**Glazing robot: product brief**

**Who and why**
- Glaziers and window works now set heavy panes with a crew of six. One person on foot should carry, turn and place a pane with a battery machine that grips it by vacuum.
- Sold through dealers, who service it with hand tools and catalogue parts.
- 100 machines a year.

**What it must do**
- Carry a 425 kg pane held close in, and 220 kg with the suction faces 1.4 m ahead of the front axle. Static factor against tipping: at least 1.4.
- Set an upright pane with its centre 2.8 m up, and a ceiling pane at 3.2 m. Pick a pane lying 150 mm above the floor.
- Face either side with 170 kg.
- Turn the pane in its own plane and hold it with its centre 100 mm off the turning axis. Proof torque: 625 Nm.
- Nudge the pane 40 mm each way without driving.
- Climb and hold on a 12% ramp with the full pane. Walk at 3.5 km/h empty.
- Turn about a point within its own width.

**Limits**
- Passes a doorway 1.0 m wide and 2.0 m high without a pane; the suction gear may be reset for this.
- At most 3.0 m long when parked, and 1,300 kg.
- Can be slung from a crane.
- Works outdoors in rain and dust. 24 V, charged from a 230 V socket.
- EN 13155: a factor of 2 on the vacuum grip. On building sites, either of two circuits alone must give it.

**Cost and making**
- Works cost under €18,000.
- Our trade is welded steel machinery. No single piece may need more than €8,000 of tooling, and we have one machinist.

# The design

**Keeping the rear wheels down**

The pane hangs ahead of the front axle, so tipping comes first. With the suction faces 1.02 m ahead, 425 kg and a factor of 1.4 ask for 1.4 × 425 × 1.02 = 607 kg·m behind the axle.

A fixed boom that always reaches 1.4 m would ask for 833 kg·m. With 1.6 m of machine behind the axle it would also use up the whole 3.0 m of length. An upright mast lifts well, but it would have to fold under 2.0 m, reach 2.8 m and still carry a forward slide. I choose a telescopic boom, pivoted 1,180 mm behind the front axle on a mast that leans back 15°. The far pivot gives a long boom with little overhang: the suction faces stand 1.02 m ahead retracted and 1.62 m extended.

Ballast supplies much of the moment: 20 laser-cut plates and two sawn blocks, about 425 kg, roughly 1.0 m behind the axle. The largest plate weighs 29 kg and has a hand hole. Carrying 425 kg at full reach would need about 360 kg more of it and break the mass limit. So the limiter allows 250 kg there.

**Boom and lift**

The outer boom is 120 mm square tube and the inner 100 mm, both with 6 mm walls. That leaves 4 mm a side: at the rear, a 3.3 mm acetal pad, a 0.5 mm shim and 0.2 mm of play. The front pads stand in bores through the outer wall. At full reach 500 mm of overlap remains. The inner tube is bent most with the telescope out and the boom raised about 40°, where a 425 kg pane again stands 1.02 m ahead. Pane and head then make about 6.2 kNm at the front pads; over 62 cm³ that is 100 MPa, against 355 for S355.

Hydraulics would lift this easily, but need a pump, a tank and hoses across the telescope. I use self-holding 24 V actuators, which a dealer can swap on two pins. Two of 12 kN lift the boom on a lever of about 665 mm near level: 16 kNm. The pane asks for 425 × 9.81 × 2.20 m = 9.2 kNm, and boom and head about 2.5 more. The tightest pose is again the one at 40°: the lever is down to 517 mm, or 12.4 kNm, and pane, boom and head ask for about 11.6. That is to be tested. The telescope's 10 kN faces about 4.5 kN of weight along the raised boom, plus pad friction that may be as much again and is to be tested.

**Tilting through a half turn**

An actuator pinned straight to the head loses its lever at both ends of 180°. So a 25 kN actuator drives a pair of rockers, and two links turn the head. The effective lever is about 158 mm upright, 98 mm face down and 85 mm face up. I estimate 24 kN at worst with a centred pane and 26.5 kN with one 100 mm off centre. The second exceeds the rating and uses most of the 27.8 kN peak, so it goes on the test list. The actuator must be one rated above 26.5 kN, chosen once the weight of the changed head is known.

**Swing and rotation by hand**

Powering these two axes would add weight where it costs most ballast. The head swings ±90° on a 30 mm pin, locked every 30° by a 20 mm bolt.

Rotation runs on double-row bearings 4210 and 4208, with a two-way rotary union between them so that hoses never wind up. A second 20 mm bolt locks it at 105 mm radius. The proof torque puts 625 / 0.105 = 6.0 kN on it; over a 9.5 mm arm that bends it to 73 MPa. Once the bolt is pulled, something must still hold the pane. A lined collar on the 134 mm spindle flange does so, with about 650 Nm clamped and 120 Nm eased. Its lever meets a stop before the brake is free.

**Gripping the glass**

Each 300 mm cup slips at 2.3 kN with −0.75 bar. Four hold 9.2 kN against 4.17 kN, a factor of 2.2; three would give 1.65. Each circuit feeds two diagonally opposed cups, so a lost circuit leaves the grip spread about the centre. One circuit alone gives a factor of 2 only up to 4,600 / (2 × 9.81) = 235 kg. Eight cups would cure that, but would add weight at the tip and no longer fit small panes. The model has four, and a key switch sets the limiter to 235 kg on site. Four more must go on, two to each circuit, removable for small panes; cup size and the limits with and without them are to be worked out for a factor of 2 with the pane 100 mm off centre.

**Driving, turning, nudging**

A bought 1.4 kW transaxle with 50:1 gearing drives 410 mm foam-filled tyres: 56 rpm gives 4.3 km/h. With the pane, a 12% ramp and rolling ask for about 2.1 kN. The peak of 560 Nm gives 560 / 0.205 = 2.7 kN for a minute, and the spring brake holds 2.4 kN.

The rear twin wheels steer 80° by tiller. The turning centre then lies 1,150 / tan 80° = 203 mm from the middle, inside the track.

For the nudge, a slide at the head would push the pane forward, and every 50 mm costs about 30 kg of ballast. Instead the chassis slides ±50 mm on two 40 mm chromed bars carried by the axle, pushed by a 6 kN actuator. The tiller is turned across first, so that the rear wheels mostly roll.

**What a weld shop can build**

At 100 a year and €8,000 of tooling, die castings and injection-moulded panels are out. Most of the structure is S355: laser-cut plate, sawn tube and turned bosses. Pivot bores are left small and reamed after welding, since heat moves them. Shim packs take up the width of most welded forks. Most pivot pins are 42CrMo4, and the main pivots run in dry composite bushes that need no grease.

The two side covers need shape, to clear wheels and ballast. They are 3 mm ABS, vacuum-formed and routed; laminating them by hand would cost too many hours.

**Power, cables and hoses**

Two 12 V, 110 Ah batteries sit low in the tub, and a built-in charger takes 230 V. Each wired sub-assembly has its own harness. The boom's loom climbs the mast, runs through a duct and crosses the telescope in a rolling U of conduit. Both hoses reach the head in one more conduit. Vacuum pumps and alarms stay live when a stop button cuts motion, and a 9 V block keeps the alarm alive if power fails.

**Order of work**

Weld, ream and coat first. Then axle and wheels, steering, ballast and lift actuators. The boom is built and wired on trestles, then pinned to the mast. Head, frame and cups follow, then shelf and electrics, batteries from above, and covers last. For service, with covers, bonnet and clamp off, the front battery lifts out and the rear one slides forward after it.

**Against the brief**

- **Payload and tipping:** 425 kg close in and 250 kg at 1.62 m, with estimated factors of 1.6 and 1.5; to be tested.
- **Heights:** reached by geometry; the lift and tilt forces there are to be tested. Upright centre 3.13 m, ceiling 3.65 m, lowest pick 106 mm. A pane on bare ground is out of reach, and one lying at 150 mm may run back at most 0.84 m from its centre before it meets the tyres. The brief names no pane size, so the buyer must still say whether that is enough.
- **Side facing:** the head swings 90° each way and the limiter allows 200 kg; to be tested. A wide pane clears the front tyre only when shifted aside, and then by 22 mm.
- **Rotation:** missed while a full pane is turned off centre. Lock and brake are each to be proved alone at 625 Nm. Eased for turning, the brake holds only 120 of the 417 Nm that a full pane makes 100 mm off centre; the operator's hand must hold the rest. No interlock makes the user clamp the brake before pulling the bolt, and the limiter does not sense an off-centre pane. A self-locking worm gear with a hand crank must replace the brake, so that the pane turns only as it is cranked; its room beside the lock bolt and its hold at 625 Nm are to be checked.
- **Nudge, speed and turning:** met, with 50 mm, 4.3 km/h and 203 mm.
- **Ramp:** met by estimate with the full pane uphill, driven up forwards and backed down; to be tested. Drive and brake have the force. A pane carried downhill tips the machine sooner, so there, and across a slope, the limiter allows less than 425 kg. It allows the full pane while that points uphill: with its centre 1.22 m up, the pane then bears only 1.02 − 0.12 × 1.22 = 0.87 m ahead of the axle, so the factor against tipping rises from 1.6 on the level to about 1.6 × 1.02 / 0.87 = 1.9.
- **Doorway:** met at 908 mm over the tyres, with the boom lowered, the frame turned and the cups moved in one hole. That takes a spanner; left out, the cups span 1,040 mm. The height is met too: with the telescope in and the boom 10° down, the top cups reach 1,004 + 620 + 150 = 1,774 mm, against 2.0 m.
- **Length:** met, about 2.63 m.
- **Mass:** met as modelled, but still open with the heavier head. I carry 1,150 kg as the nominal figure, before that is added; weigh the first machine.
- **Crane:** two eyes on the boom, to be tested.
- **Rain and dust:** sealed console and seams, to be tested. The covers stay open round the lift actuators and the bonnet at the looms, so the test must show whether water reaches the fuse box and contactor; if it does, they need a sealed housing.
- **24 V and 230 V charging:** met.
- **EN 13155:** the four cups give 2.2 with a centred pane. With it 100 mm off centre, the most loaded cup has about 1.94 at the worst angle, and less with the cups moved in: a miss. On building sites 425 kg is missed; 235 kg is the limit, for a centred pane.
- **Tooling and cost:** not costed. Before release the works cost must be summed against €18,000, the cover moulds quoted against €8,000 each, and the turning and boring for 100 machines a year set against one machinist's hours. Flat plate, stock tube, bought drives and formed covers help keep all three down.

The stabilisers fold out by hand and are not sensed, so the limiter gives no credit for them.

**Not yet in the model that follows**

- **Holding up release:** worm gear, tilt actuator, extra cups and their limits. The lift at 40° has only 0.8 kNm to spare for the heavier head and must be summed again, and so must tipping. Works cost, mould quotes and machining hours are open too.

design.py (build123d, millimetres) builds the pieces and their assembly, and ends with product, the parts list, where each made piece names the folder of its shop programs. Its other words: bodies: what moves as one, the first standing still; joins: how the copies of a body hold; joints: a tree, each at 0 in the pose drawn; stops: copies that meet at the end of a range; loops: pins that close a linkage; rolls: how it runs on the floor; springs: their two ends; order: each copy with the way it comes from, and how far; show: about six seconds of the product at work; along: threaded on before the wire is fixed; carries: the load of its use; yearly: how many are made in a year; spec: the ratings, loads, sizes and flows of such a product; drives: what moves each axis; tools: tool points with their payload; harnesses: wires and cables with their ends, holds and runs, cut to length. Part 1 of 6:

FILE: design.py
"""Walk-behind glazing robot, 425 kg. x to its right, y forward, z up; the front axle lies above the origin."""

import functools
import math
from collections import namedtuple

from build123d import *


# ---- Wheels
TYRE_D, TYRE_W, RIM_D, RIM_SEAT_D, RIM_W = 410, 172, 232, 203, 164
AXLE_Z = TYRE_D / 2
WHEELBASE = 1150
FRONT_WHEEL_X, REAR_WHEEL_X = 368, 126
DISC_T, WHEEL_PILOT, WHEEL_PCD = 5, 66, 100  # wheel face 4 x M12 on PCD 100
HUB_FLANGE_D, HUB_FLANGE_T = 126, 15
REAR_HUB_D, REAR_HUB_L, REAR_AXLE_D = 78, 75, 42
WHEEL_BEARING_D, WHEEL_BEARING_OD, WHEEL_BEARING_W = 35, 62, 14  # 6007

# ---- Fits and stock parts
PLAY = 0.05  # off a pin that runs in an H7 hole
BEARING_GRIP, JOURNAL_GRIP = 0.025, 0.015  # off a housing bore, N7; onto a turning journal, m5
CLEAR = {3: 3.4, 4: 4.5, 5: 5.5, 6: 6.6, 8: 9, 10: 11, 12: 13.5}  # ISO 273
Bush = namedtuple("Bush", "d od length flange wall")
BUSH_40, BUSH_30, BUSH_25, BUSH_20 = Bush(40, 44, 26, 53, 2), Bush(30, 34, 26, 42, 2), Bush(25, 28, 21.5, 35, 1.5), Bush(20, 23, 11.5, 30, 1.5)  # ISO 3547
CIRCLIP = {20: (19, 1.2), 25: (23.9, 1.2), 30: (28.6, 1.5), 40: (37.5, 1.75)}  # DIN 471: groove, thickness
SHIM_PACK = {20: (28, 2.5), 25: (35, 2.5), 30: (42, 3), 40: (50, 3)}  # DIN 988: outside, thickness; rings are taken out or added to suit each welded fork
OVERRUN = 2  # a slide meets its hard stop so far beyond its actuator's end switch
KEEPER_OUT, FLAG_T = 11, 5  # a pin's keeper screw lies so far outside its shank
END_WASHER_D, END_WASHER_T = 42, 5
PLUNGER_THREAD, PLUNGER_TRAVEL, INDEX_HOLE = 26, 8, 10.5  # index holes are drilled from the pivot's bore, after welding
CLIP_W, CLIP_WALL, CLIP_LEG = 15, 2.8, 9
CLIP_D = {"loop": 22, "boom": 18, "feed": 18, "hose": 8, "bight": 30, "conduit": 42, "traction": 18, "shift": 7, "tiller": 12, "actuator": 10}
COUPLING_PITCH, COUPLING_OUT, COUPLING_T = 30, 20, 5  # bulkhead couplings, where the boom parts from mast and head

# ---- Chassis
PLATE = 10
TUB_X, TUB_REAR, TUB_FRONT, TUB_Z, TUB_TOP = 190, -850, -95, 120, 430
FLOOR_T, BULKHEAD_T = 12, 15
FLOOR_Z = TUB_Z + FLOOR_T
SPINE_X, SPINE_FRONT, WEB_Y, TAIL_Y, TAIL_Z = 50, -470, -475, -1400, 465
DECK_Z, DECK_T, DECK_FRONT, DECK_KNEE, DECK_SLOPE, DECK_R = 750, 5, -1008, -1235, 24, 10
NOSE_X, NOSE_T, NOSE_Z, NOSE_TOP, BUMPER_Y, BUMPER_TOP = 105, 15, 300, 475, 185, 440
TOW_BOLTS = [(-15, 540), (15, 540)]  # they can take a towing eye
TAIL_VENT = (-44, 44, 643, 655)
BONNET_T = 3
LOOM_GAP = 75  # the bonnet ends so far short of the mast, for the looms
SEAL_T, SEAL_DROP, SEAL_FOOT = 3, 10, 10  # sponge seal between the bonnet and each cover
BONNET_LINE = [(-838, 762), (-600, 743, 1200), (-260, 670, 1200), (-20, 578, 1200), (BUMPER_Y + PLATE, 482, 3), (BUMPER_Y + PLATE, 405)]  # corners and radii of its underside
BONNET_SCREW_X, BONNET_SCREW_Z, ISOLATOR_ALONG, ISOLATOR_SCREW_X = 38, 422, 180, 36
ISOLATOR_COLLAR = 6  # a short neck keeps the knob under the tilt actuator of the lowered boom
ISOLATOR_STEM = (ISOLATOR_COLLAR, ISOLATOR_COLLAR + 14)
BALLAST_T, BALLAST_FRONT = 25, -700
BALLAST_BARS = [(-1255, 575), (-980, 530)]
BALLAST_STACK = ["Tall"] * 3 + ["Middle"] * 2 + ["Low"]  # from the spine outward, stepped under the cover's roof
BLOCK_X, TAIL_BLOCK, KEEL_BLOCK = 45, (-1380, -1210, 680), (-1095, -1005, 730)  # sawn ballast between the spine plates: rear, front, top
TUB_BALLAST_BAR, TUB_BALLAST_STACK = (-768, 280), 4

# ---- Covers
COVER_WALL = 3
COVER_SEAM, COVER_NOSE_Z = 62, 445
# y; top at the seam; shoulder x, z; waist x, z; scallop x, z; sill x, z
COVER_ROWS = [
    (-1420, 650, 224, 616, 230, 510, 233, 290, 234, 240),
    (-1280, 708, 236, 630, 242, 510, 245, 290, 246, 240),
    (-1140, 744, 247, 628, 253, 508, 256, 288, 257, 239),
    (-1000, 762, 258, 620, 265, 498, 262, 280, 268, 235),
    (-860, 763, 268, 607, 276, 473, 247, 268, 276, 230),
    (-720, 754, 278, 590, 287, 440, 239, 264, 284, 230),
    (-580, 737, 288, 568, 298, 402, 254, 270, 296, 237),
    (-440, 714, 299, 541, 309, 361, 285, 279, 311, 246),
    (-300, 679, 311, 510, 321, 320, 322, 285, 324, 252),
    (-160, 630, 320, 472, 329, 305, 331, 280, 333, 252),
    (-20, 576, 322, 440, 330, 300, 332, 276, 334, 250),
    (120, 504, 322, 390, 329, 295, 331, 272, 333, 248),
    (260, 426, 322, 330, 327, 290, 329, 268, 331, 246),
]
COVER_PLAN = [(0, -1398), (140, -1366, 60), (420, -1229), (420, 5), (200, 158, 60), (0, 215)]
COVER_BOX = (40, 500, -1410, 230, 112, 900)
CREASE_BLEND, CREASE_R = 28, 15
DIMPLE_R, DIMPLE_FLANK = 12, 30
FENDER_X, FENDER_R = 358, 256
FENDER_LINE = [(FENDER_X, 0), (FENDER_X, FENDER_R + 20, 18), (FENDER_X - 30, FENDER_R + 52, 40), (0, FENDER_R + 90)]  # x, radius
REAR_ARCH = [(-862, 90), (-925, 390, 120), (-1010, 460, 120), (-1500, 460)]
ARCH_LIP_X, ARCH_LIP_SLANT, ARCH_LIP_W = 288, 5, 24
SILL_LINE = [(-FENDER_R, 232), (-450, 228, 200), (-765, 192, 25), (-795, 135), (-900, 135)]
ACTUATOR_NOTCH = [(-665, 790), (-665, 708, 12), (-468, 674, 12), (-468, 790)]
COVER_SCREWS = [(311, -345, 410), (263, -770, 380), (236, *BALLAST_BARS[0])]  # seats x, y, z

# ---- Side shift and transaxle
SHIFT = 50
SHIFT_BARS = [(-40, 360), (115, 360)]
GUIDE_D, GUIDE_X = 60, 126
CHEEK_X, CHEEK_T = GUIDE_X + BUSH_40.wall + SHIFT + OVERRUN, 25
AXLE_PAD, AXLE_BOLT_Y = 35, 48
SHIFT_Y, SHIFT_Z, SHIFT_FOOT_X, CHEEK_TOP = 38, 445, 80, 400
HALF_SHAFT_D, FRONT_HUB_L = 30, 66
TRACTION_MOTOR = (112, 8)  # ahead of and above the axle

# ---- Actuators: closed length, stroke, tube, rod, motor diameter and length, motor offset, side of the cable (0: the motor's end), rod that stays outside, pin in the rear eye
Actuator = namedtuple("Actuator", "closed stroke tube rod motor can offset cable bare foot", defaults=[20])
LIFT_ACT = Actuator(925, 750, 54, 35, 70, 150, 68, 0, 35)
TELE_ACT = Actuator(980, 600, 54, 35, 70, 150, 68, -1, 135)
TILT_ACT = Actuator(600, 435, 64, 40, 70, 150, 73, -1, 35, 25)  # its foot pin is the thicker one, as it spans the nose cheeks
SHIFT_ACT = Actuator(260, 100, 54, 35, 56, 90, 62, 1, 35)
EYE_W, EYE_WALL, GEAR_FROM, GEAR_TO, CAP_L = 35, 10, 32, 84, 15
LUG_X = EYE_W / 2 + 0.5

# ---- Steering
STEER_TUBE_D, STEER_TUBE_Z = 98, (446, 762)
Taper = namedtuple("Taper", "d width cone cup race")  # widths of the whole and of its rings, smallest radius of the cup
LOWER_TAPER, UPPER_TAPER = Taper(50, 20, 20, 15.5, 33.9), Taper(40, 19.75, 18, 16, 32.3)  # 32010 and 30208
TAPER_OD, TAPER_Z = 80, (480, 732)  # the cups' backs
SPINDLE_FOOT_D, SPINDLE_FOOT_Z = 60, 340
BLADE_T, BLADE_Y, BLADE_Z = 25, 132, (155, 430)
ARM_X, ARM_T, ARM_HUB_Z, ARM_SEAT_D = 33, 8, (772, 826), 35
ARM_TOP_Z, ARM_TOP_T = 838, 6
STEER, STEER_STOP_R, PEG_D, TILLER_STOP_D = 80, 72, 22, 16
TILLER_PIN, TILLER_LEAN, TILLER_FOLD = (-1455, 815), 12, 55
TILLER_W, TILLER_D, TILLER_TAIL, TILLER_L = 60, 40, 70, 360
TILLER_NECK, TILLER_SCREWS = 285, (310, 340)
ARM_CLIP_Y, TILLER_CABLE_Z = -1260, 140
TILLER_SWITCH_R = 55  # the switch sees the tiller's tail from about 10 to 45 degrees of its fold
STRUT_FRONT, STRUT_TAIL = (-1207, 796), 84
HEAD_W, HEAD_H = 390, 280

# ---- Stabilisers
STAB_AT, STAB_LEAN = (318, -312, 161), 15
STAB_TUBE, STAB_L, STAB_LOCK_R, STAB_STOP_R = 50, 400, 95, 52
SECTOR_T, ROLLER_D, ROLLER_W = 8, 74, 40
STAB_BOSS_D, STAB_DRAIN = 35.8, 180
STAB_OVERRUN = 1  # degrees past each lock hole, so that the plunger drops in before the stop meets

# ---- Mast
MAST_W, MAST_D, MAST_WALL, MAST_L, MAST_LEAN = 100, 160, 8, 630, 15
MAST_TOP = (-1022, 1120)
PIVOT = (-1180, 1212)
MAST_CLIP, FEED_CLIPS, MAST_SIDE_CLIP, MAST_COUPLING = (-10, -215), [(26, -164), (36, -314)], (0, -200), (-17, -325)
MAST_PLUG_D, MAST_PLUG_Z = 20, -170

# ---- Console: the sealed box of the control board; two screws take its hood off the fuses and the alarm's cell
CONSOLE_X, CONSOLE_Z, CONSOLE_D, CONSOLE_T, PANEL_T = (84, 304), (-324, -34), 120, 1.5, 5
CONSOLE_TAB = (18, -240)  # the corner of the tab that is welded to the mast
HOOD_SEAL_W, HOOD_SEAL_T, HOOD_RIM = 10, 6, 4  # the posts stop the hood's rim a third deep in its sponge seal
STOP_BUTTON = (112, -104)
KEY_SWITCH, CONSOLE_POSTS = (276, STOP_BUTTON[1]), [(sum(CONSOLE_X) / 2, z) for z in (-310, -48)]
ENTRY_X, ENTRY_Z, ENTRY_W, ENTRY_H = 115, (-252, -66), 36, 20  # the window under the cable entry, which the plugs pass
ENTRY_SCREWS = [(ENTRY_X + x, z) for x in (-15, 15) for z in (ENTRY_Z[0] - 10, ENTRY_Z[1] + 10)]
CHARGER_AT, CHARGER_FEET, CHARGER_SOCKET, CHARGER_INLET = (186, -146), [(30, -82), (-30, 82)], (-28, -74, 22), (0, -52, 44)
PENDANT_AT, PENDANT_MAGNETS, PANEL_SOCKET = (269, -124), (-45, 45), (ENTRY_X, -302)
PENDANT_STOP, PENDANT_SOCKET, HOOK_AT, HOOK_L = (0, 64, 32), (-22, -88, 16), (228, -252), 150
HANK_D, HANK_TURNS, HANK_PITCH = 100, 11, 10  # the pendant's lead hangs on the hook
BOARD, BOARD_AT, BOARD_RISE = (240, 140), (224, sum(CONSOLE_Z) / 2), 20
BOARD_HOLES = [(x, y) for x in (-114, 114) for y in (-64, 64)] + [(x, -46) for x in (-62, 8, 80)] + [(-62, 33), (80, 33), (8, 64)]
CELL_AT, CELL_RIVETS = (-54, 49.5), [(12.3, -11.2), (25.8, 11.2), (39.3, -11.2)]  # the holder of the alarm's 9 V block
SOCKETS = {  # on the board: reference, x, y
    "supply": ("J1", -108, -30), "left lift": ("J2", -46, -43), "right lift": ("J3", -10, -43), "shift": ("J4", 26, -43), "telescope": ("J5", 62, -43), "tilt": ("J6", 98, -43),
    "tiller": ("J7", -49, -62), "left vacuum": ("J8", -28, -62), "right vacuum": ("J9", -8, -62), "traction": ("J10", 15, -62), "chassis sensors": ("J11", 47, -62),
    "boom sensors": ("J12", 80, -62), "alarm": ("J13", 101, -62), "pendant": ("J14", 107, 33), "hood": ("J15", 92, 63), "motion": ("J17", -74, -56), "minus": ("J18", -102, -56),
}
ENTRIES = {  # height and bore; each cable has a slit insert of its own
    **{name: (BOARD_AT[1] - SOCKETS[name][1], 8.8) for name in ("minus", "motion")}, "tiller": (-134, 11.5), "chassis": (-179, 29), "boom": (-234, 18.5),
}

# ---- Boom: u along it from the pivot, v above the pivot
BOOM_SLOPE, BOOM_RANGE = -2.5, (-17, 55)
BOOM_V = 85
OUTER, OUTER_U, INNER, INNER_U, BOOM_WALL = 120, (130, 1300), 100, (370, 1570), 6
BOOM_TOP = BOOM_V + OUTER / 2
EXTENDED = 170
BOOM_CHEEK_T = 12
LIFT_X, LIFT_FOOT, LIFT_PIN = 100, (-515, 165), (665, 78)
TELE_FOOT = (350, -9)
TELE_PIN = (TELE_FOOT[0] + TELE_ACT.closed + EXTENDED, TELE_FOOT[1])
PAD_T, PAD_D, REAR_PAD_U, FRONT_PAD_U = 3.3, 76, 410, 1255
SHIM_T, FRONT_SHIM_T = 0.5, 1.5  # shims are chosen until each pad has 0.2 of play
FRONT_PAD_HOLE, FRONT_PAD_X = 35, 21  # two pads stand in bores through each wall, under a screwed cover
FRONT_PAD_T = BOOM_WALL + SHIM_T + PAD_T - FRONT_SHIM_T
PAD_COVER_T, PAD_SCREWS = 8, [(x, u) for x in (-32, 32) for u in (-28, 28)]
BOSS_D, BOSS_H = 24, 11  # lengthens an M12 thread in a tube's wall
EYE_U = (370, 1160)
DUCT, DUCT_X, DUCT_U = 30, -44, (425, 1130)
TAIL_LINE = [(OUTER_U[0], 142), (-219, 142, 6), (-219, -30, 6), (-140, -128)]
SIGNAL_U, SIGNAL_FEET = 35, (-82, 82)
BOOM_CLIP_U, TILT_CLIP_U, NOSE_COUPLING = (250, 1192), 1290, (1585, 30)
CONDUIT_CLIP, CONDUIT_DIP, CONDUIT_BORE = (1655, 108), 34, 32  # both hoses reach the head in one blue corrugated conduit
TILT_PIN, ROCKER_PIN, TILT_FOOT = (1850, BOOM_V), (1765, 100), (955, -90)
CARRIER_TOP, CARRIER_SLOT, CARRIER_HOLE = -12, (1055, 1542, -96, -66), (1390, -40, 16)
NOSE_RELIEF = [(1780, -6, 10), (1804, 16, -20), (1840, 37, 10)]  # takes the lower ear when the swung head tilts down
ROCKER_L, ROCKER_BOW, LINK_L = 265, 95, 225
BRACKET_T = 10
BIGHT_X, BIGHT_FIXED, BIGHT_MOVING = 92, (1235, BOOM_TOP + BRACKET_T), (1480, -100)

# ---- Head: y ahead of the tilt pin, z above it
CRANK = (85, -80)
# The knuckle's outline as circles (y, z, radius), hollow where negative; the throat clears the lower ear with one full radius
KNUCKLE_BACK, KNUCKLE_THROAT = [(0, 0, 42), (-30, -90, -45), (50, -90, 34), (CRANK[0], CRANK[1] - 6, 26)], (74, -46, -15)
EAR_R, LOWER_EAR_R, WEB_T = 42, 30, 15
WELD_GAP = 3  # the least between as-welded faces that pass each other
LOWER_EAR_FOOT, LOCK_LUG_FOOT, FOOT_H = (32, 52), (27, 45), 10  # each stands on two feet, which leave 10 mm for their fillets beside the rear bearing
LOWER_EAR_Z, LOCK_LUG_Z, UPPER_EAR_Z = (-54, -42), (42, 54), (75, 95)
SECTOR_Z = (LOCK_LUG_Z[1] + WELD_GAP, UPPER_EAR_Z[0] - WELD_GAP)
KNUCKLE_X, KNUCKLE_T, KNUCKLE_Z = 30, 12, (LOWER_EAR_Z[1] + SHIM_PACK[30][1] + BUSH_30.wall + 0.5, UPPER_EAR_Z[0] - BUSH_30.wall)
SWING_Y, INDEX_STEP, INDEX_RIM = 95, 30, 26
# The swing's lock bolt passes ear, index plate and lug: the rated pane, swung and tilted flat, puts 27 kN on it in double shear
SWING_LOCK_R, LOCK_BOLT_D, LOCK_BOLT_THREAD, LOCK_BOLT_TRAVEL, LOCK_BOLT_HOLE = 72, 20, 30, 33, 20.5
SWING_SWITCH_R, SWITCH_L, SWITCH_GAP = 70, 16, 2.5  # an inductive switch is set to its gap by its nut
ROTOR_HUB_Y, ROTOR_HUB_L, ROTOR_HUB_D = 200, 94, 110  # swung and shifted aside, the pane passes 22 mm outside the front tyre
FRONT_ROTOR_BEARING, REAR_ROTOR_BEARING, ROTOR_BEARING_W = (50, 62, 90), (40, 59, 80), 23  # 4210 and 4208: bore, over the inner ring, outside
ROTOR_SEAT_PLAY, ROTOR_END_PLAY = 0.02, 0.1  # H7: the inner rings are the tight ones
UNION_D, UNION_RINGS, UNION_PORTS = 48, (29, 47, 65), (38, 56)  # from the hub's rear face
UNION_ANGLE, PASSAGE_X = 112, 10
UNION_CLIP_R = 135  # the conduit is clamped to the clevis, so that no pull reaches the hoses
SPOT_FACE, SPOT_FACE_DEPTH = (20, 38, sum(UNION_PORTS) / 2), 2  # width, length, middle: the flat on which G1/8 studs seal, ISO 1179
FLANGE_D, FLANGE_T, FLANGE_PCD = 134, 18, 110
FLANGE_BOLTS = (60, 90, 120, 240, 270, 300)
DISC_Y, INDEX_DISC_T, ROTOR_LOCK_R = ROTOR_HUB_Y + ROTOR_HUB_L + 1 + FLANGE_T, 12, 105
# The rotation's friction brake is a lined slit collar on the flange's rim, which is left unplated and dry; its lever clamps it or eases it to a drag, never free
BRAKE_Y, BRAKE_T, BRAKE_WALL, BRAKE_SLIT, BRAKE_LEAN = DISC_Y - WELD_GAP, 25, 11, 18, 40
BRAKE_LUGS, BRAKE_STUD_R, BRAKE_ANCHOR, ANCHOR_EDGE = (-27, 40), 90, (20, 92), 18
LINING_T, LINING_W, LINING_FROM, LINING_ARC = 3, 16, 8, 160  # the last two in degrees, from the slit
BRAKE_STUD_L, BRAKE_LEVER_L, BRAKE_TIGHT, BRAKE_EASE = 90, 92, -30, 90  # the last two in degrees: where the tight lever stands, and its swing
DISC_SPRING_OD, DISC_SPRING_ID, DISC_SPRING_T, BRAKE_WASHER_T, JAM_NUT_H = 25, 12.2, 0.9, 2.5, 6  # EN 16983 B, ISO 7089, ISO 4035
# The rotation's lock bolt stands beside the clevis web, is guided in a boss that reaches over the brake, and passes right through the index disc
LOCK_BRACKET_Y, LOCK_BRACKET_T, LOCK_BRACKET_FEET, LOCK_BOSS_AT = BRAKE_Y - BRAKE_T, 15, (100, 215), (-ROTOR_LOCK_R, 0)
LOCK_BOSS_D, LOCK_BOSS_L, ROTATION_BOLT_TRAVEL, BOLT_RELIEF_D = 42, 45, 18, 24
BEAM, BEAM_WALL, BEAM_L, BEAM_SLEEVE, SLEEVE_L = 60, 6, 1260, 70, 90
SLEEVE_WALL, SLEEVE_PLAY = 5, 1.2  # broached once it is welded: 0.6 to 1.8 of play on an EN 10219 beam, which the lock knob takes up
BEAM_Y = DISC_Y + INDEX_DISC_T + BEAM / 2
UPRIGHT, UPRIGHT_L, UPRIGHT_X = 40, 820, 575
UPRIGHT_Y = BEAM_Y + (BEAM_SLEEVE + UPRIGHT) / 2
HOLDER, HOLDER_L, CUP_GUIDE_D = 50, 60, 40
CUP_D, CUP_H, CUP_X, CUP_Z = 300, 42, UPRIGHT_X + (HOLDER + CUP_GUIDE_D) / 2, 370
CUP_SPRING_D, CUP_SPRING_WIRE, CUP_SPRING_L, CUP_TRAVEL, STEM_COLLAR = 37, 3, 40, 12, 4
STEM_SLOT, STEM_SLOT_DEPTH = (4.2, CUP_TRAVEL + 6, CUP_TRAVEL / 2), 3  # width, length, middle: a dog point keeps the cup from turning
SPLITTER_X, SPLITTER, BEAM_CLIP_X = 150, (56, 40, 40), 210
HOSE_D = 8

# ---- Under the bonnet
# The batteries stand on a welded tray, with their fuses under the shelf's opening. With covers, bonnet and clamp off, the front one lifts out by its handles; the rear one slides forward and follows.
BATTERY, TERMINAL = (330, 172, 220), (135, 40)
BATTERY_BAY = (WEB_Y + PLATE, TUB_FRONT - BULKHEAD_T)
BATTERY_Y = [(sum(BATTERY_BAY) + s * BATTERY[1]) / 2 for s in (-1, 1)]
BATTERY_PLAY = (BATTERY_BAY[1] - BATTERY_BAY[0]) / 2 - BATTERY[1]  # all round, for the cases' tolerance; sponge pads fill it
BATTERY_ROD_X, CLAMP_T, CLEAT = 177, 5, (-45, 45, 0, 25)
TRAY_T, TRAY_REAR = 8, -480
TERMINAL_WINDOW = (-365, -213, 345, 395)  # vents the batteries
SHELF_T, SHELF_X, SHELF_Y, SHELF_WING, SHELF_OPENING = 5, (145, 252), (-462, -100), (296, -350), (188, -308)
SHELF_Z = TUB_TOP + SHELF_T
SHELF_SCREW_Y, SHELF_GROMMETS = (-140, -295, -560), [(-12, -338), (70, -335)]
TRACTION_CLIP, WEB_TIE = (0, 412), (78, 390)
LANES, LANE_X, LANE_CLIP_Y = {-1: "shift", 1: "traction"}, 200, {"front": -112, "rear": -275}  # the nose's cables pass beside the opening
TIE_BARS, TIE_LANES = {"spine": (-500, 510, 0), "riser": (-670, 530, -20), "neck": (-798, 670, -70)}, {"hoses": -32, "chassis": 0, "power": 32}  # y, z, slope; x
RAIL_X, RAIL_Y, RAIL_H, RAIL_W, RAIL_T, RAIL_TIE_X = 140, -320, 80, 16, 2, 100
TIE_HOLE, TIE_SPAN, TIE_BAR_T = 6, 14, 5
TANK_AT, TANK_D, TANK_L, TANK_Z = (200, -688), 72, 220, 46
TANK_PORTS = {"valve": (0, 22), "check": (22, -14), "switch": (-20, -14)}
PUMP_AT, LEVEL_AT = (250, -190), (-268, -316)
CONTROLLER_AT, CONTACTOR_AT, FUSE_AT = (80, -408), (-55, -425), (-128, -402)
FEET = {  # screw holes of the units on the shelf
    "tank": [(-42, 30), (42, 190)], "pump": [(-36, -50), (36, 50)], "controller": [(-68, -44), (68, 44)],
    "contactor": [(-30, 0), (30, 0)], "fuse": [(0, -46), (0, 46)], "battery fuse": [(-52, 0), (52, 0)], "level": [(0, -21), (0, 21)],
}


# ======== Geometry and places

def polar(r, angle, about=(0, 0)):
    return about[0] + r * math.cos(math.radians(angle)), about[1] + r * math.sin(math.radians(angle))


def heading(a, b):
    return math.degrees(math.atan2(b[1] - a[1], b[0] - a[0]))


def shifted(line, by):
    """An open line moved to its left by one distance, or by one for each of its legs."""
    ways = [heading(a, b) + 90 for a, b in zip(line, line[1:])]
    by = by if isinstance(by, list) else [by] * len(ways)
    out = [polar(by[0], ways[0], line[0])]
    for p, a, b, da, db in zip(line[1:], ways, ways[1:], by, by[1:]):
        turn = math.radians(b - a)
        slide = (da * math.cos(turn) - db) / math.sin(turn) if abs(math.sin(turn)) > 0.15 else 0
        out.append((*polar(slide, a - 90, polar(da, a, p)), *[r - math.copysign(1, math.sin(turn)) * da for r in p[2:]]))
    return out + [polar(by[-1], ways[-1], line[-1])]


def at(origin, z_dir=(0, 0, 1), x_dir=None):
    return Location(Plane(origin, x_dir=x_dir, z_dir=z_dir))


def side(x):
    """For a plate drawn in y and z, from x to the right."""
    return Location(Plane.YZ.offset(x))


def both(inner, t):
    return [side(-inner - t), side(inner)]


def across(y):
    """For a plate drawn in x and z, from y to the rear."""
    return Location(Plane.XZ.offset(-y))


def outward(s, x, yz):
    """On side s, z pointing away from the middle and x forward."""
    return at((s * x, *yz), (s, 0, 0), (0, 1, 0))


def forward(x, y, z):
    return at((x, y, z), (0, 1, 0), (1, 0, 0))


def point(frame, *p):
    return [round(v, 3) for v in (frame * Pos(*p)).position]


def way(frame, *d):
    return [round(v, 6) for v in (frame * Pos(*d)).position - frame.position]


def seen_from(frame, yz, given_in=Location()):
    return tuple(point(frame.inverse() * given_in, 0, *yz)[1:])


SIDES = (-1, 1)
WORLD = Location()
MAST = Pos(0, *MAST_TOP) * Rot(MAST_LEAN, 0, 0)
BOOM = Pos(0, *PIVOT) * Rot(BOOM_SLOPE, 0, 0)
HEAD = Pos(*point(BOOM, 0, *TILT_PIN))
STEERING = Pos(0, -WHEELBASE, 0)
TILLER = Pos(0, *TILLER_PIN) * Rot(TILLER_LEAN, 0, 0)
STAB = {s: Pos(s * STAB_AT[0], *STAB_AT[1:]) * Rot(0, s * STAB_LEAN, 0) for s in SIDES}
CRANK_PIN = seen_from(BOOM, CRANK, HEAD)
_span = math.dist(ROCKER_PIN, CRANK_PIN)
ROCKER_TIP = polar(ROCKER_L, heading(ROCKER_PIN, CRANK_PIN) - math.degrees(math.acos((ROCKER_L**2 + _span**2 - LINK_L**2) / (2 * ROCKER_L * _span))), ROCKER_PIN)
LIFT_TOP = seen_from(WORLD, LIFT_PIN, BOOM)
STRUT_REAR = seen_from(WORLD, (0, -STRUT_TAIL), TILLER)
TILLER_STOP = seen_from(WORLD, ((TILLER_D + TILLER_STOP_D) / 2, -52), TILLER * Rot(TILLER_FOLD, 0, 0))
TILLER_SWITCH = seen_from(WORLD, (0, -TILLER_SWITCH_R), TILLER * Rot(TILLER_FOLD / 2, 0, 0))
STAB_TOP = STAB_TUBE / 2 + SECTOR_T
STAB_EAR_Z = (-STAB_TUBE / 2 - 2, STAB_TOP + 2)
LIFT_EAR_X = LIFT_X + LUG_X
STOP_SCREW_U = REAR_PAD_U + TELE_ACT.stroke - EXTENDED + OVERRUN + PAD_D / 2 + 6


def on_leg(a, b, distance):
    """On the straight from a to b of a line in y and z, with z square to it and upward."""
    angle = heading(a, b)
    return Pos(0, *polar(distance, angle, a)) * Rot(angle if abs(angle) < 90 else angle - 180, 0, 0)


BONNET_BAR = on_leg(BONNET_LINE[0], BONNET_LINE[1], 125)
ISOLATOR = on_leg(BONNET_LINE[1], BONNET_LINE[2], ISOLATOR_ALONG)
BONNET_END = on_leg(BONNET_LINE[0], BONNET_LINE[1], LOOM_GAP)
SHIFT_PIN_X = SHIFT_FOOT_X - SHIFT_ACT.closed - SHIFT
BODY_X = SPINE_X + PLATE
DECK_LINE = [(TAIL_Y, DECK_Z - (DECK_KNEE - TAIL_Y) * math.tan(math.radians(DECK_SLOPE))), (DECK_KNEE, DECK_Z, DECK_R), (DECK_FRONT, DECK_Z)]
CONSOLE = MAST * across(MAST_D / 2 + PANEL_T)
BOARD_SEAT = Pos(*BOARD_AT) * Rot(0, 0, -90)  # on the console's plate
CLIP_REACH = {name: d / 2 + CLIP_LEG for name, d in CLIP_D.items()}  # from a P-clip's bundle to its screw


# ======== Features that many pieces share

def outline(corners):
    """A polygon; a third number rounds that corner."""
    with BuildSketch(mode=Mode.PRIVATE) as sketch:
        with BuildLine():
            Polyline(*[c[:2] for c in corners], close=True)
        make_face()
        for x, y, radius in (c for c in corners if len(c) == 3):
            fillet(sketch.vertices().sort_by_distance((x, y, 0))[0], radius)
    return sketch.sketch


def symmetric(half):
    """A polygon from the corners of its right half."""
    return outline(half + [(-x, *rest) for x, *rest in half[::-1]])


def oblong(x0, x1, y0, y1, *radius):
    return outline([(x0, y0, *radius), (x1, y0, *radius), (x1, y1, *radius), (x0, y1, *radius)])


def lobes(*circles):
    """A band drawn anticlockwise round circles (x, y, r); r = 0 is a corner, a negative r a hollow."""
    runs = []
    for a, b in zip(circles, circles[1:] + circles[:1]):
        normal = heading(a, b) - math.degrees(math.acos((a[2] - b[2]) / math.dist(a[:2], b[:2])))
        runs.append((polar(a[2], normal, a), polar(b[2], normal, b), normal))
    with BuildSketch(mode=Mode.PRIVATE) as sketch:
        with BuildLine():
            for circle, before, run in zip(circles, runs[-1:] + runs, runs):
                if circle[2]:
                    TangentArc(before[1], run[0], tangent=polar(1, before[2] + 90))
                Line(run[0], run[1])
        make_face()
    return sketch.sketch


def plate(shape, t, holes=(), windows=()):
    """A flat piece on z = 0, with holes (x, y, d) and windows."""
    with BuildPart() as part:
        with BuildSketch():
            add(shape)
            for x, y, d in holes:
                with Locations((x, y)):
                    Circle(d / 2, mode=Mode.SUBTRACT)
            for window in windows:
                add(window, mode=Mode.SUBTRACT)
        extrude(amount=t, dir=(0, 0, 1))
    return part.part


def revolved(corners):
    """A section (r, z) turned about z."""
    section = outline(corners)
    with BuildPart() as part:
        with BuildSketch(Plane.XZ):
            add(section)
        revolve(axis=Axis.Z)
    return part.part


def turned(start, steps, bore=(), edge=0.5):
    """A round piece along z from start: outside and bore as steps (diameter, up to z), chamfered at both ends."""
    def run(steps, inward):
        ends = [start] + [z for _, z in steps]
        line = [(d / 2, z) for (d, _), z0, z1 in zip(steps, ends, ends[1:]) for z in (z0, z1)]
        (r0, z0), (r1, z1) = line[0], line[-1]
        return [(r0 + inward, z0), (r0, z0 + edge), *line[1:-1], (r1, z1 - edge), (r1 + inward, z1)] if edge else line
    return revolved(run(steps, -edge) + (run(bore, edge) if bore else [(0, start), (0, steps[-1][1])])[::-1])


def ring(od, bore, length, start=0, edge=0.5):
    return turned(start, [(od, start + length)], [(bore, start + length)], edge)


def rod(mouth, along, d, length):
    return Solid.make_cylinder(d / 2, length, Plane(mouth, z_dir=along))


Bore = namedtuple("Bore", "at along d depth pitch thread sink", defaults=(0, 0, 0))  # with a pitch it is tapped; with a thread length, blind; sink: its countersink
COARSE = {3: 0.5, 4: 0.7, 5: 0.8, 6: 1, 8: 1.25, 10: 1.5, 12: 1.75, 16: 2, 20: 2.5}
G_1_8, G_1_4 = (9.728, 0.907), (13.157, 1.337)  # ISO 228


def tapped(mouth, along, d, thread):
    return Bore(mouth, along, d, thread + 3 * COARSE[d], COARSE[d], thread)


def drilled(blank, bores):
    """The blank with these holes; a blind thread runs on as its tap drill, to the drill's point."""
    with BuildPart() as part:
        add(blank)
        for b in bores:
            add(rod(b.at, b.along, b.d, b.thread or b.depth), mode=Mode.SUBTRACT)
            if b.sink:
                add(Solid.make_cone(b.sink / 2, 0, b.sink / 2, Plane(b.at, z_dir=b.along)), mode=Mode.SUBTRACT)
            if b.thread:
                core = round(b.d - b.pitch, 1)
                floor = Plane(Vector(b.at) + Vector(b.along) * b.depth, z_dir=b.along)
                add(rod(b.at, b.along, core, b.depth), mode=Mode.SUBTRACT)
                add(Solid.make_cone(core / 2, 0, 0.3 * core, floor), mode=Mode.SUBTRACT)
    return part.part


def box_tube(w, h, wall, z0, z1, bores=()):
    """EN 10219 hollow section along z."""
    with BuildPart() as part:
        with BuildSketch(Plane.XY.offset(z0)):
            RectangleRounded(w, h, 2 * wall)
            RectangleRounded(w - 2 * wall, h - 2 * wall, wall, mode=Mode.SUBTRACT)
        extrude(amount=z1 - z0)
    return drilled(part.part, bores)


def through_x(half, z, d, y=0):
    return Bore((half, y, z), (-1, 0, 0), d, 2 * half)


def through_y(half, z, d, x=0):
    return Bore((x, half, z), (0, -1, 0), d, 2 * half)


def folded(line, t, width, bores=()):
    """Sheet to the left of a line in x and y whose corners carry their radius, from z = 0 to width."""
    return drilled(plate(outline(line + shifted(line, t)[::-1]), width), bores)


def block(x0, x1, y0, y1, z0, z1, radius=0):
    with BuildPart(mode=Mode.PRIVATE) as part:
        with Locations(((x0 + x1) / 2, (y0 + y1) / 2, (z0 + z1) / 2)):
            Box(x1 - x0, y1 - y0, z1 - z0)
        if radius:
            fillet(part.edges().filter_by(Axis.Z), radius)
    return part.part


def unit(*solids, less=()):
    with BuildPart() as part:
        for solid in solids:
            add(solid)
        for solid in less:
            add(solid, mode=Mode.SUBTRACT)
    return part.part


def key_shape(w, length, z, x0, x1):
    """DIN 6885 A: round ends, along z, from x0 to x1."""
    with BuildPart(mode=Mode.PRIVATE) as part:
        with BuildSketch(Plane.YZ.offset(x0)):
            with Locations((0, z)):
                SlotOverall(length, w, rotation=90)
        extrude(amount=x1 - x0)
    return part.part


def pin(d, grip, flag=False, clip=True):
    """A pivot pin, its head's underside on z = 0; a flag head takes an M6 keeper screw."""
    groove, t = CIRCLIP[d]
    head = (d + 38, FLAG_T) if flag else (d + 8, 3)
    reach = grip + SHIM_PACK[d][1]
    tip = [(d - PLAY, -reach - t - 0.3), (groove, -reach - 0.2)] if clip else []
    blank = turned(-reach - d / 5 if clip else -grip, [*tip, (d - PLAY, 0), head], edge=1)
    return drilled(blank, keeper_hole(d) if flag else [])


def keeper_hole(d):
    return [Bore((d / 2 + KEEPER_OUT, 0, FLAG_T), (0, 0, -1), CLEAR[6], FLAG_T)]


def pin_holes(yz, d):
    """A flag pin's hole, and the tapped one ahead of it."""
    return [(*yz, d), (yz[0] + d / 2 + KEEPER_OUT, yz[1], 6)]


# ======== Covers

def cover_line(row):
    """Control points of a section: the roof's arc, and each crease between two points that keep it tight."""
    _, top, *rest = row
    creases = list(zip(rest[::2], rest[1::2]))
    creases.append((creases[-1][0], 100))
    drop = top - creases[0][1]
    roof = Edge.make_three_point_arc((20, top + 0.09 * drop), ((COVER_SEAM + creases[0][0]) / 2, top - 0.38 * drop), creases[0])
    line = [tuple(roof @ share)[:2] for share in (0, 0.18, 0.36, 0.54, 0.72, 0.89)]
    for a, b in zip(creases, creases[1:]):
        setback = min(CREASE_BLEND, math.dist(a, b) / 2.1)
        line += [a, polar(setback, heading(a, b), a), polar(setback, heading(b, a), b)]
    return line + creases[-1:]


def cover_section(k, inset):
    """Row k drawn in by inset, measured square to the skin."""
    y, line = COVER_ROWS[k][0], cover_line(COVER_ROWS[k])
    before, after = COVER_ROWS[max(k - 1, 0)], COVER_ROWS[min(k + 1, len(COVER_ROWS) - 1)]
    drift = [(Vector(b) - Vector(a)) / (after[0] - before[0]) for a, b in zip(cover_line(before), cover_line(after))]
    slopes = [Vector(polar(1, heading(a, b) + 90)).dot(da + db) / 2 for a, b, da, db in zip(line, line[1:], drift, drift[1:])]
    p = [Vector(x, y, z) for x, z in shifted(line, [-inset * math.hypot(1, s) for s in slopes])]
    p[-1] -= Vector(0, 0, inset)
    back = [p[-1], Vector(p[0].X, y, 70 - inset), p[0]]
    skin = Edge.make_bspline(p, [0] * 3 + list(range(len(p) - 2)) + [len(p) - 3] * 3, 3)
    return Wire([skin, *[Edge.make_line(a, b) for a, b in zip(back, back[1:])]])


def fender(inset):
    section = outline(shifted(FENDER_LINE, inset) + [(0, 0)])
    with BuildPart() as part:
        with BuildSketch(Plane((0, 0, AXLE_Z), x_dir=(1, 0, 0), z_dir=(0, 1, 0))):
            add(section)
        revolve(axis=Axis((0, 0, AXLE_Z), (1, 0, 0)))
    return part.part


def arch_lip(inset):
    slant = math.radians(ARCH_LIP_SLANT)
    plane = Plane((ARCH_LIP_X - REAR_ARCH[0][0] * math.tan(slant), 0, 0), x_dir=(math.sin(slant), math.cos(slant), 0), z_dir=(math.cos(slant), -math.sin(slant), 0))
    faces = []
    for depth in (inset, 70):
        edge = shifted(REAR_ARCH, -(ARCH_LIP_W + depth - inset * math.sqrt(2)))
        edge[0] = polar(-40, heading(*edge[:2]), edge[0])
        faces.append(plane.offset(-depth) * outline(edge + [(edge[-1][0], edge[0][1])]).face())
    with BuildPart() as part:
        loft(faces, ruled=True)
        fillet(on_skin(part.faces().sort_by(Axis(plane.origin, plane.z_dir))[-1].edges()), CREASE_R - inset)
    return part.part


def dimple(x, y, z, inset):
    line = shifted([(0, 0), (DIMPLE_R, 0, CREASE_R), polar(50, DIMPLE_FLANK, (DIMPLE_R, 0))], -inset)
    return outward(1, x, (y, z)) * revolved(line + [(0, line[-1][1])])


def on_skin(edges):
    return [e for e in edges if all(low + 1 < v < high - 1 for v, low, high in zip(e @ 0.5, COVER_BOX[::2], COVER_BOX[1::2]))]


@functools.cache
def cover_body(inset):
    """The right half of the body as one solid, drawn in by inset."""
    box = block(*COVER_BOX)
    hull = Solid.make_loft([cover_section(k, inset) for k in range(len(COVER_ROWS))]) & box
    blended = [
        (fender(inset) & box, Mode.ADD, CREASE_R + inset),
        (arch_lip(inset) & box, Mode.ADD, CREASE_R + inset),
        (plate(outline(shifted(COVER_PLAN, inset)), COVER_BOX[5]), Mode.INTERSECT, CREASE_R - inset),
        *[(dimple(*seat, inset), Mode.SUBTRACT, CREASE_R - inset) for seat in COVER_SCREWS],
    ]
    with BuildPart() as body:
        add(hull)
        for feature, mode, radius in blended:
            before = body.part
            add(feature, mode=mode)
            fillet(on_skin(new_edges(before, feature, combined=body.part)), radius)
    return body.part


@functools.cache
def cover_trim():
    """What the router leaves of the formed shell, in y and z."""
    cuts = [outline(REAR_ARCH + [(-1500, 90)]), outline(SILL_LINE + [(-900, 0), (0, 0), (0, SILL_LINE[0][1])]), outline(ACTUATOR_NOTCH), oblong(0, 400, 0, COVER_NOSE_Z)]
    blank = oblong(-1450, 260, 110, 780)
    with BuildSketch() as sketch:
        add(blank)
        for cut in cuts:
            add(cut, mode=Mode.SUBTRACT)
        with Locations((0, AXLE_Z)):
            Circle(FENDER_R, mode=Mode.SUBTRACT)
    return sketch.sketch


@functools.cache
def make_right_cover():
    outside, inside, trim = cover_body(0), cover_body(COVER_WALL), cover_trim()
    with BuildPart() as cover:
        add(outside)
        with BuildSketch(Plane.YZ.offset(COVER_SEAM)):
            add(trim)
        extrude(amount=FENDER_X, dir=(1, 0, 0), mode=Mode.INTERSECT)
        add(inside, mode=Mode.SUBTRACT)
        for x, y, z in COVER_SCREWS:
            add(rod((x + 1, y, z), (-1, 0, 0), 7, 10), mode=Mode.SUBTRACT)
    return cover.part


def make_left_cover():
    right = make_right_cover()
    with BuildPart() as cover:
        add(right)
        mirror(about=Plane.YZ, mode=Mode.REPLACE)
    return cover.part


# ======== Chassis weldment (MAG)

def make_floor_plate():
    return plate(oblong(-TUB_X, TUB_X, TUB_REAR + PLATE, WEB_Y + PLATE), FLOOR_T, [(0, -650, 20)])


SIDE_PLATE_BORES = [tapped((y, TUB_TOP, PLATE / 2), (0, -1, 0), 5, 12) for y in SHELF_SCREW_Y]


def make_side_plate():
    holes = [(*LIFT_FOOT, 64), (*TUB_BALLAST_BAR, 44), *[(y, z, 8) for _, y, z in COVER_SCREWS[:2]]]
    return drilled(plate(oblong(TUB_REAR, TUB_FRONT, TUB_Z, TUB_TOP), PLATE, holes, [oblong(*TERMINAL_WINDOW, 15)]), SIDE_PLATE_BORES)


def make_cross_web():
    """Takes a lift actuator's thrust from its lugs to the spine and the side plate."""
    return plate(oblong(0, TUB_X - BODY_X, FLOOR_Z, TUB_TOP - PLATE), PLATE, [(WEB_TIE[0] + s * TIE_SPAN / 2, WEB_TIE[1], TIE_HOLE) for s in SIDES])


def make_rear_wall():
    return plate(oblong(-TUB_X, TUB_X, TUB_Z, TAIL_Z), PLATE)


def make_bulkhead():
    return plate(oblong(-TUB_X, TUB_X, TUB_Z, TUB_TOP), BULKHEAD_T, [(TRACTION_CLIP[0] - CLIP_REACH["traction"], TRACTION_CLIP[1], 6)])


def make_spine_plate():
    rear, wall = TAIL_Y + PLATE, TUB_REAR + PLATE
    rear_top = DECK_LINE[0][1] + PLATE * math.tan(math.radians(DECK_SLOPE))
    top = [(SPINE_FRONT, 708, 10), (-620, 740), (BONNET_LINE[0][0], DECK_Z + 10), (DECK_FRONT + 12, DECK_Z + 10), DECK_LINE[2], DECK_LINE[1], (rear, rear_top)]
    shape = outline([(rear, TAIL_Z), (wall, TAIL_Z), (wall, FLOOR_Z), (SPINE_FRONT, FLOOR_Z), *top])
    return plate(shape, PLATE, [(*p, 16.5) for p in [*BALLAST_BARS, TUB_BALLAST_BAR]])


def make_keel_plate():
    """Its seams to the spine plates are dressed flush, since the ballast lies against them."""
    return plate(oblong(-BODY_X, BODY_X, TAIL_Y + PLATE, TUB_REAR), PLATE, [(0, -WHEELBASE, STEER_TUBE_D + 0.4)])


def make_tail_plate():
    return plate(oblong(-BODY_X, BODY_X, TAIL_Z - PLATE, DECK_LINE[0][1]), PLATE, [(*p, 10) for p in TOW_BOLTS], [oblong(*TAIL_VENT, 5)])


DECK_BORES = [Bore((-WHEELBASE, DECK_Z + DECK_T, BODY_X), (0, -1, 0), STEER_TUBE_D + 0.4, DECK_T)]


def make_deck():
    return folded(DECK_LINE, DECK_T, 2 * BODY_X, DECK_BORES)


def make_steering_tube():
    low, high = STEER_TUBE_Z
    return turned(low, [(STEER_TUBE_D, high)], [(TAPER_OD - BEARING_GRIP, TAPER_Z[0]), (72, TAPER_Z[1]), (TAPER_OD - BEARING_GRIP, high)], 1)


def make_steering_peg():
    return turned(0, [(PEG_D, ARM_HUB_Z[0] + ARM_T - DECK_Z - DECK_T)])


def nose_plate(notch):
    corners = [(TUB_FRONT, NOSE_Z), (BUMPER_Y, NOSE_Z), (BUMPER_Y, TUB_TOP), (110, NOSE_TOP, 10), *notch, (-25, NOSE_TOP, 10), (-55, TUB_TOP - 5, 10), (TUB_FRONT, TUB_TOP - 5)]
    return plate(outline(corners), NOSE_T, [(*p, GUIDE_D + 0.4) for p in SHIFT_BARS])


def make_right_nose_plate():
    return nose_plate([])


def make_left_nose_plate():
    return nose_plate([(SHIFT_Y + 38, NOSE_TOP), (SHIFT_Y + 38, SHIFT_Z - 33, 10), (SHIFT_Y - 38, SHIFT_Z - 33, 10), (SHIFT_Y - 38, NOSE_TOP)])

def make_guide_tube():
    return ring(GUIDE_D, BUSH_40.od, 2 * GUIDE_X, -GUIDE_X, 1)


def make_bumper():
    return plate(oblong(-TUB_X - PLATE, TUB_X + PLATE, 140, BUMPER_TOP, 25), PLATE, [(s * BONNET_SCREW_X, BONNET_SCREW_Z, 6) for s in SIDES])


def make_shift_lug():
    return plate(lobes((NOSE_X, SHIFT_Z - 30, 0), (NOSE_X, SHIFT_Z + 22, 0), (SHIFT_FOOT_X, SHIFT_Z, 21)), PLATE, [(SHIFT_FOOT_X, SHIFT_Z, 20)])


def make_lift_lug():
    y, z = LIFT_FOOT
    return plate(outline([(y - 40, FLOOR_Z), (WEB_Y, FLOOR_Z), (WEB_Y, z + 25), (y - 15, z + 20, 15), (y - 40, z)]), PLATE, pin_holes(LIFT_FOOT, 20))


def make_tie_bar():
    return plate(oblong(-SPINE_X, SPINE_X, -12, 12), TIE_BAR_T, [(x + s * TIE_SPAN / 2, 0, TIE_HOLE) for x in TIE_LANES.values() for s in SIDES])


def make_bonnet_bar():
    return plate(oblong(-SPINE_X, SPINE_X, -15, 15), PLATE, [(s * BONNET_SCREW_X, 0, 6) for s in SIDES])


def stabiliser_ear(z, rear, holes):
    lean = math.radians(STAB_LEAN)
    root = (STAB_AT[0] - TUB_X - PLATE + z * math.sin(lean)) / math.cos(lean)
    return plate(outline([(root, 50), (-30, 30, 25), (-30, rear, 25), (root, rear - 20)]), PLATE, [(0, 0, BUSH_25.d), *holes])


def make_upper_stabiliser_ear():
    return stabiliser_ear(STAB_EAR_Z[1], -STAB_LOCK_R - 25, [(0, -STAB_LOCK_R, 16), (0, -STAB_STOP_R, 10)])


def make_lower_stabiliser_ear():
    return stabiliser_ear(STAB_EAR_Z[0] - PLATE, -45, [])


MAST_BORES = [
    *[Bore((x - CLIP_REACH[size], MAST_D / 2, z), (0, -1, 0), 6, MAST_WALL, COARSE[6]) for size, (x, z) in (("loop", MAST_CLIP), ("feed", FEED_CLIPS[0]))],
    Bore((MAST_W / 2, MAST_SIDE_CLIP[0], MAST_SIDE_CLIP[1] - CLIP_REACH["tiller"]), (-1, 0, 0), 6, MAST_WALL, COARSE[6]),
    Bore((0, -MAST_D / 2, MAST_PLUG_Z), (0, 1, 0), MAST_PLUG_D, MAST_WALL),
]


def make_mast():
    return box_tube(MAST_W, MAST_D, MAST_WALL, -MAST_L, 0, MAST_BORES)


def make_mast_cap():
    return plate(oblong(-MAST_W / 2, MAST_W / 2, -MAST_D / 2, MAST_D / 2, 2 * MAST_WALL), PLATE)


def make_mast_lug():
    pivot, back = seen_from(MAST, PIVOT), -MAST_D / 2
    return plate(lobes((back, -110, 0), (back, PLATE, 0), (55, PLATE, 0), (*pivot, 50)), 20, [(*pivot, GUIDE_D + 0.4)])


def coupling_row(ways):
    return [((k - (ways - 1) / 2) * COUPLING_PITCH, COUPLING_OUT) for k in range(ways)]


def coupling_plate(ways):
    half = ways * COUPLING_PITCH / 2
    return plate(symmetric([(half, 0), (half, COUPLING_OUT + 16, 6)]), COUPLING_T, [(*p, 16.5) for p in coupling_row(ways)])


def make_mast_coupling_plate():
    return coupling_plate(2)


def make_pivot_boss():
    length = OUTER - 2 * BUSH_40.wall - 1
    return ring(GUIDE_D, BUSH_40.od, length, -length / 2, 1)


# ======== On the chassis

def ballast(roof, grip):
    """roof: its upper corners from the front to the rear; grip: the middle of its hand hole."""
    (y, z), rear = grip, roof[-1][0]
    shape = outline([(rear, TAIL_Z, 8), (BALLAST_FRONT, TAIL_Z, 8), (BALLAST_FRONT, roof[0][1], 8), *roof])
    return plate(shape, BALLAST_T, [(*p, 16.5) for p in BALLAST_BARS], [oblong(y - 55, y + 55, z - 16, z + 16, 15)])


def make_tall_ballast():
    return ballast([(-1110, 706, 300), (-1358, 657, 8)], (-1050, 660))


def make_middle_ballast():
    return ballast([(-1130, 670, 300), (-1335, 642, 8)], (-1040, 625))


def make_low_ballast():
    return ballast([(-1150, 650, 300), (-1322, 632, 8)], (-1030, 605))


def ballast_block(rear, front, top):
    return block(-BLOCK_X, BLOCK_X, (rear - front) / 2, (front - rear) / 2, TAIL_Z, top)


TAIL_BALLAST_BORES = [through_x(BLOCK_X, BALLAST_BARS[0][1], 20, BALLAST_BARS[0][0] - sum(TAIL_BLOCK[:2]) / 2)]


def make_tail_ballast():
    return drilled(ballast_block(*TAIL_BLOCK), TAIL_BALLAST_BORES)


def make_keel_ballast():
    return unit(ballast_block(*KEEL_BLOCK))


def make_tub_ballast():
    return plate(oblong(TUB_REAR + 2 * PLATE, BALLAST_FRONT + 5, FLOOR_Z + 10, TAIL_Z - 2, 8), BALLAST_T, [(*TUB_BALLAST_BAR, 16.5)])


BALLAST_BAR_X = COVER_SCREWS[2][0] - COVER_WALL
BALLAST_BAR_BORES = [tapped((0, 0, s * BALLAST_BAR_X), (0, 0, -s), 6, 12) for s in SIDES]


def make_ballast_bar():
    return drilled(turned(-BALLAST_BAR_X, [(16, BALLAST_BAR_X)], edge=1.3), BALLAST_BAR_BORES)


POST_L = {"front": COVER_SCREWS[0][0] - COVER_WALL - TUB_X - PLATE, "rear": COVER_SCREWS[1][0] - COVER_WALL - TUB_X - PLATE, "console": CONSOLE_D - CONSOLE_T}


def post_bores(length):
    return [tapped((0, 0, length), (0, 0, -1), 6, 12), through_x(8, length - 25, 5)]


def cover_post(length):
    """M8 at its foot, with a hole for a tommy bar."""
    return drilled(turned(-PLATE, [(8, -2.5), (6.2, 0), (16, length)], edge=0.8), post_bores(length))


def make_front_cover_post():
    return cover_post(POST_L["front"])


def make_rear_cover_post():
    return cover_post(POST_L["rear"])


def bonnet_hole(frame, x, d):
    return Bore((*point(frame, 0, 0, BONNET_T)[1:], BODY_X + x), (*way(frame, 0, 0, -1)[1:], 0), d, BONNET_T)


BONNET_NOSE = forward(0, BUMPER_Y + PLATE, BONNET_SCREW_Z)
BONNET_BORES = [
    bonnet_hole(ISOLATOR, 0, 25),
    *[bonnet_hole(ISOLATOR, s * ISOLATOR_SCREW_X, CLEAR[5]) for s in SIDES],
    *[bonnet_hole(seat, s * BONNET_SCREW_X, 7) for seat in (BONNET_BAR, BONNET_NOSE) for s in SIDES],
]
BONNET = [seen_from(WORLD, (0, 0), BONNET_END), *BONNET_LINE[1:]], BONNET_T, 2 * BODY_X, BONNET_BORES


def make_bonnet():
    return folded(*BONNET)


def make_battery_tray():
    x, middle = TUB_X + PLATE / 2, sum(BATTERY_Y) / 2
    return plate(oblong(-x, x, TRAY_REAR, TUB_FRONT - BULKHEAD_T / 2, 5), TRAY_T, [*[(s * BATTERY_ROD_X, middle, 8) for s in SIDES], (0, middle, 20)])


def make_battery_cleat():
    return plate(oblong(*CLEAT), 5)


def make_battery_clamp():
    holes = [*[(s * BATTERY_ROD_X, 0, CLEAR[8]) for s in SIDES], *[(*p, 5) for p in FEET["battery fuse"]]]
    return plate(oblong(-BATTERY_ROD_X - 10, BATTERY_ROD_X + 10, -18, 18, 4), CLAMP_T, holes)


SHELF_UNITS = [
    *[("tank", (s * TANK_AT[0], TANK_AT[1])) for s in SIDES], *[("pump", (s * PUMP_AT[0], PUMP_AT[1])) for s in SIDES],
    ("controller", CONTROLLER_AT), ("contactor", CONTACTOR_AT), ("fuse", FUSE_AT), ("level", LEVEL_AT),
]


def make_shelf():
    (inner, outer), (rear, front), (wing, wing_y), (opening, edge), tail = SHELF_X, SHELF_Y, SHELF_WING, SHELF_OPENING, TANK_AT[1] - 4
    half = [(inner, rear), (inner, tail), (outer, tail), (outer, wing_y), (wing, wing_y), (wing, front), (opening, front), (opening, edge)]
    holes = [(x + dx, y + dy, 5) for kind, (x, y) in SHELF_UNITS for dx, dy in FEET[kind]]
    holes += [(s * (TUB_X + PLATE / 2), y, CLEAR[5]) for s in SIDES for y in SHELF_SCREW_Y] + [(s * RAIL_SCREW_X, RAIL_Y, 5) for s in SIDES]
    holes += [(s * (LANE_X + CLIP_REACH[lane]), y, 6) for s, lane in LANES.items() for y in LANE_CLIP_Y.values()] + [(*p, 30) for p in SHELF_GROMMETS]
    return plate(symmetric([(*corner, 8) for corner in half]), SHELF_T, holes)


RAIL_SCREW_X = RAIL_X + 11
RAIL_LINE = [(-RAIL_X - 20, 0), (-RAIL_X, 0, 2 * RAIL_T), (-RAIL_X, RAIL_H, RAIL_T), (RAIL_X, RAIL_H, RAIL_T), (RAIL_X, 0, 2 * RAIL_T), (RAIL_X + 20, 0)]
RAIL = RAIL_LINE, RAIL_T, RAIL_W, [Bore((s * RAIL_SCREW_X, RAIL_T, RAIL_W / 2), (0, -1, 0), CLEAR[5], RAIL_T) for s in SIDES]


def make_cable_rail():
    return folded(*RAIL)
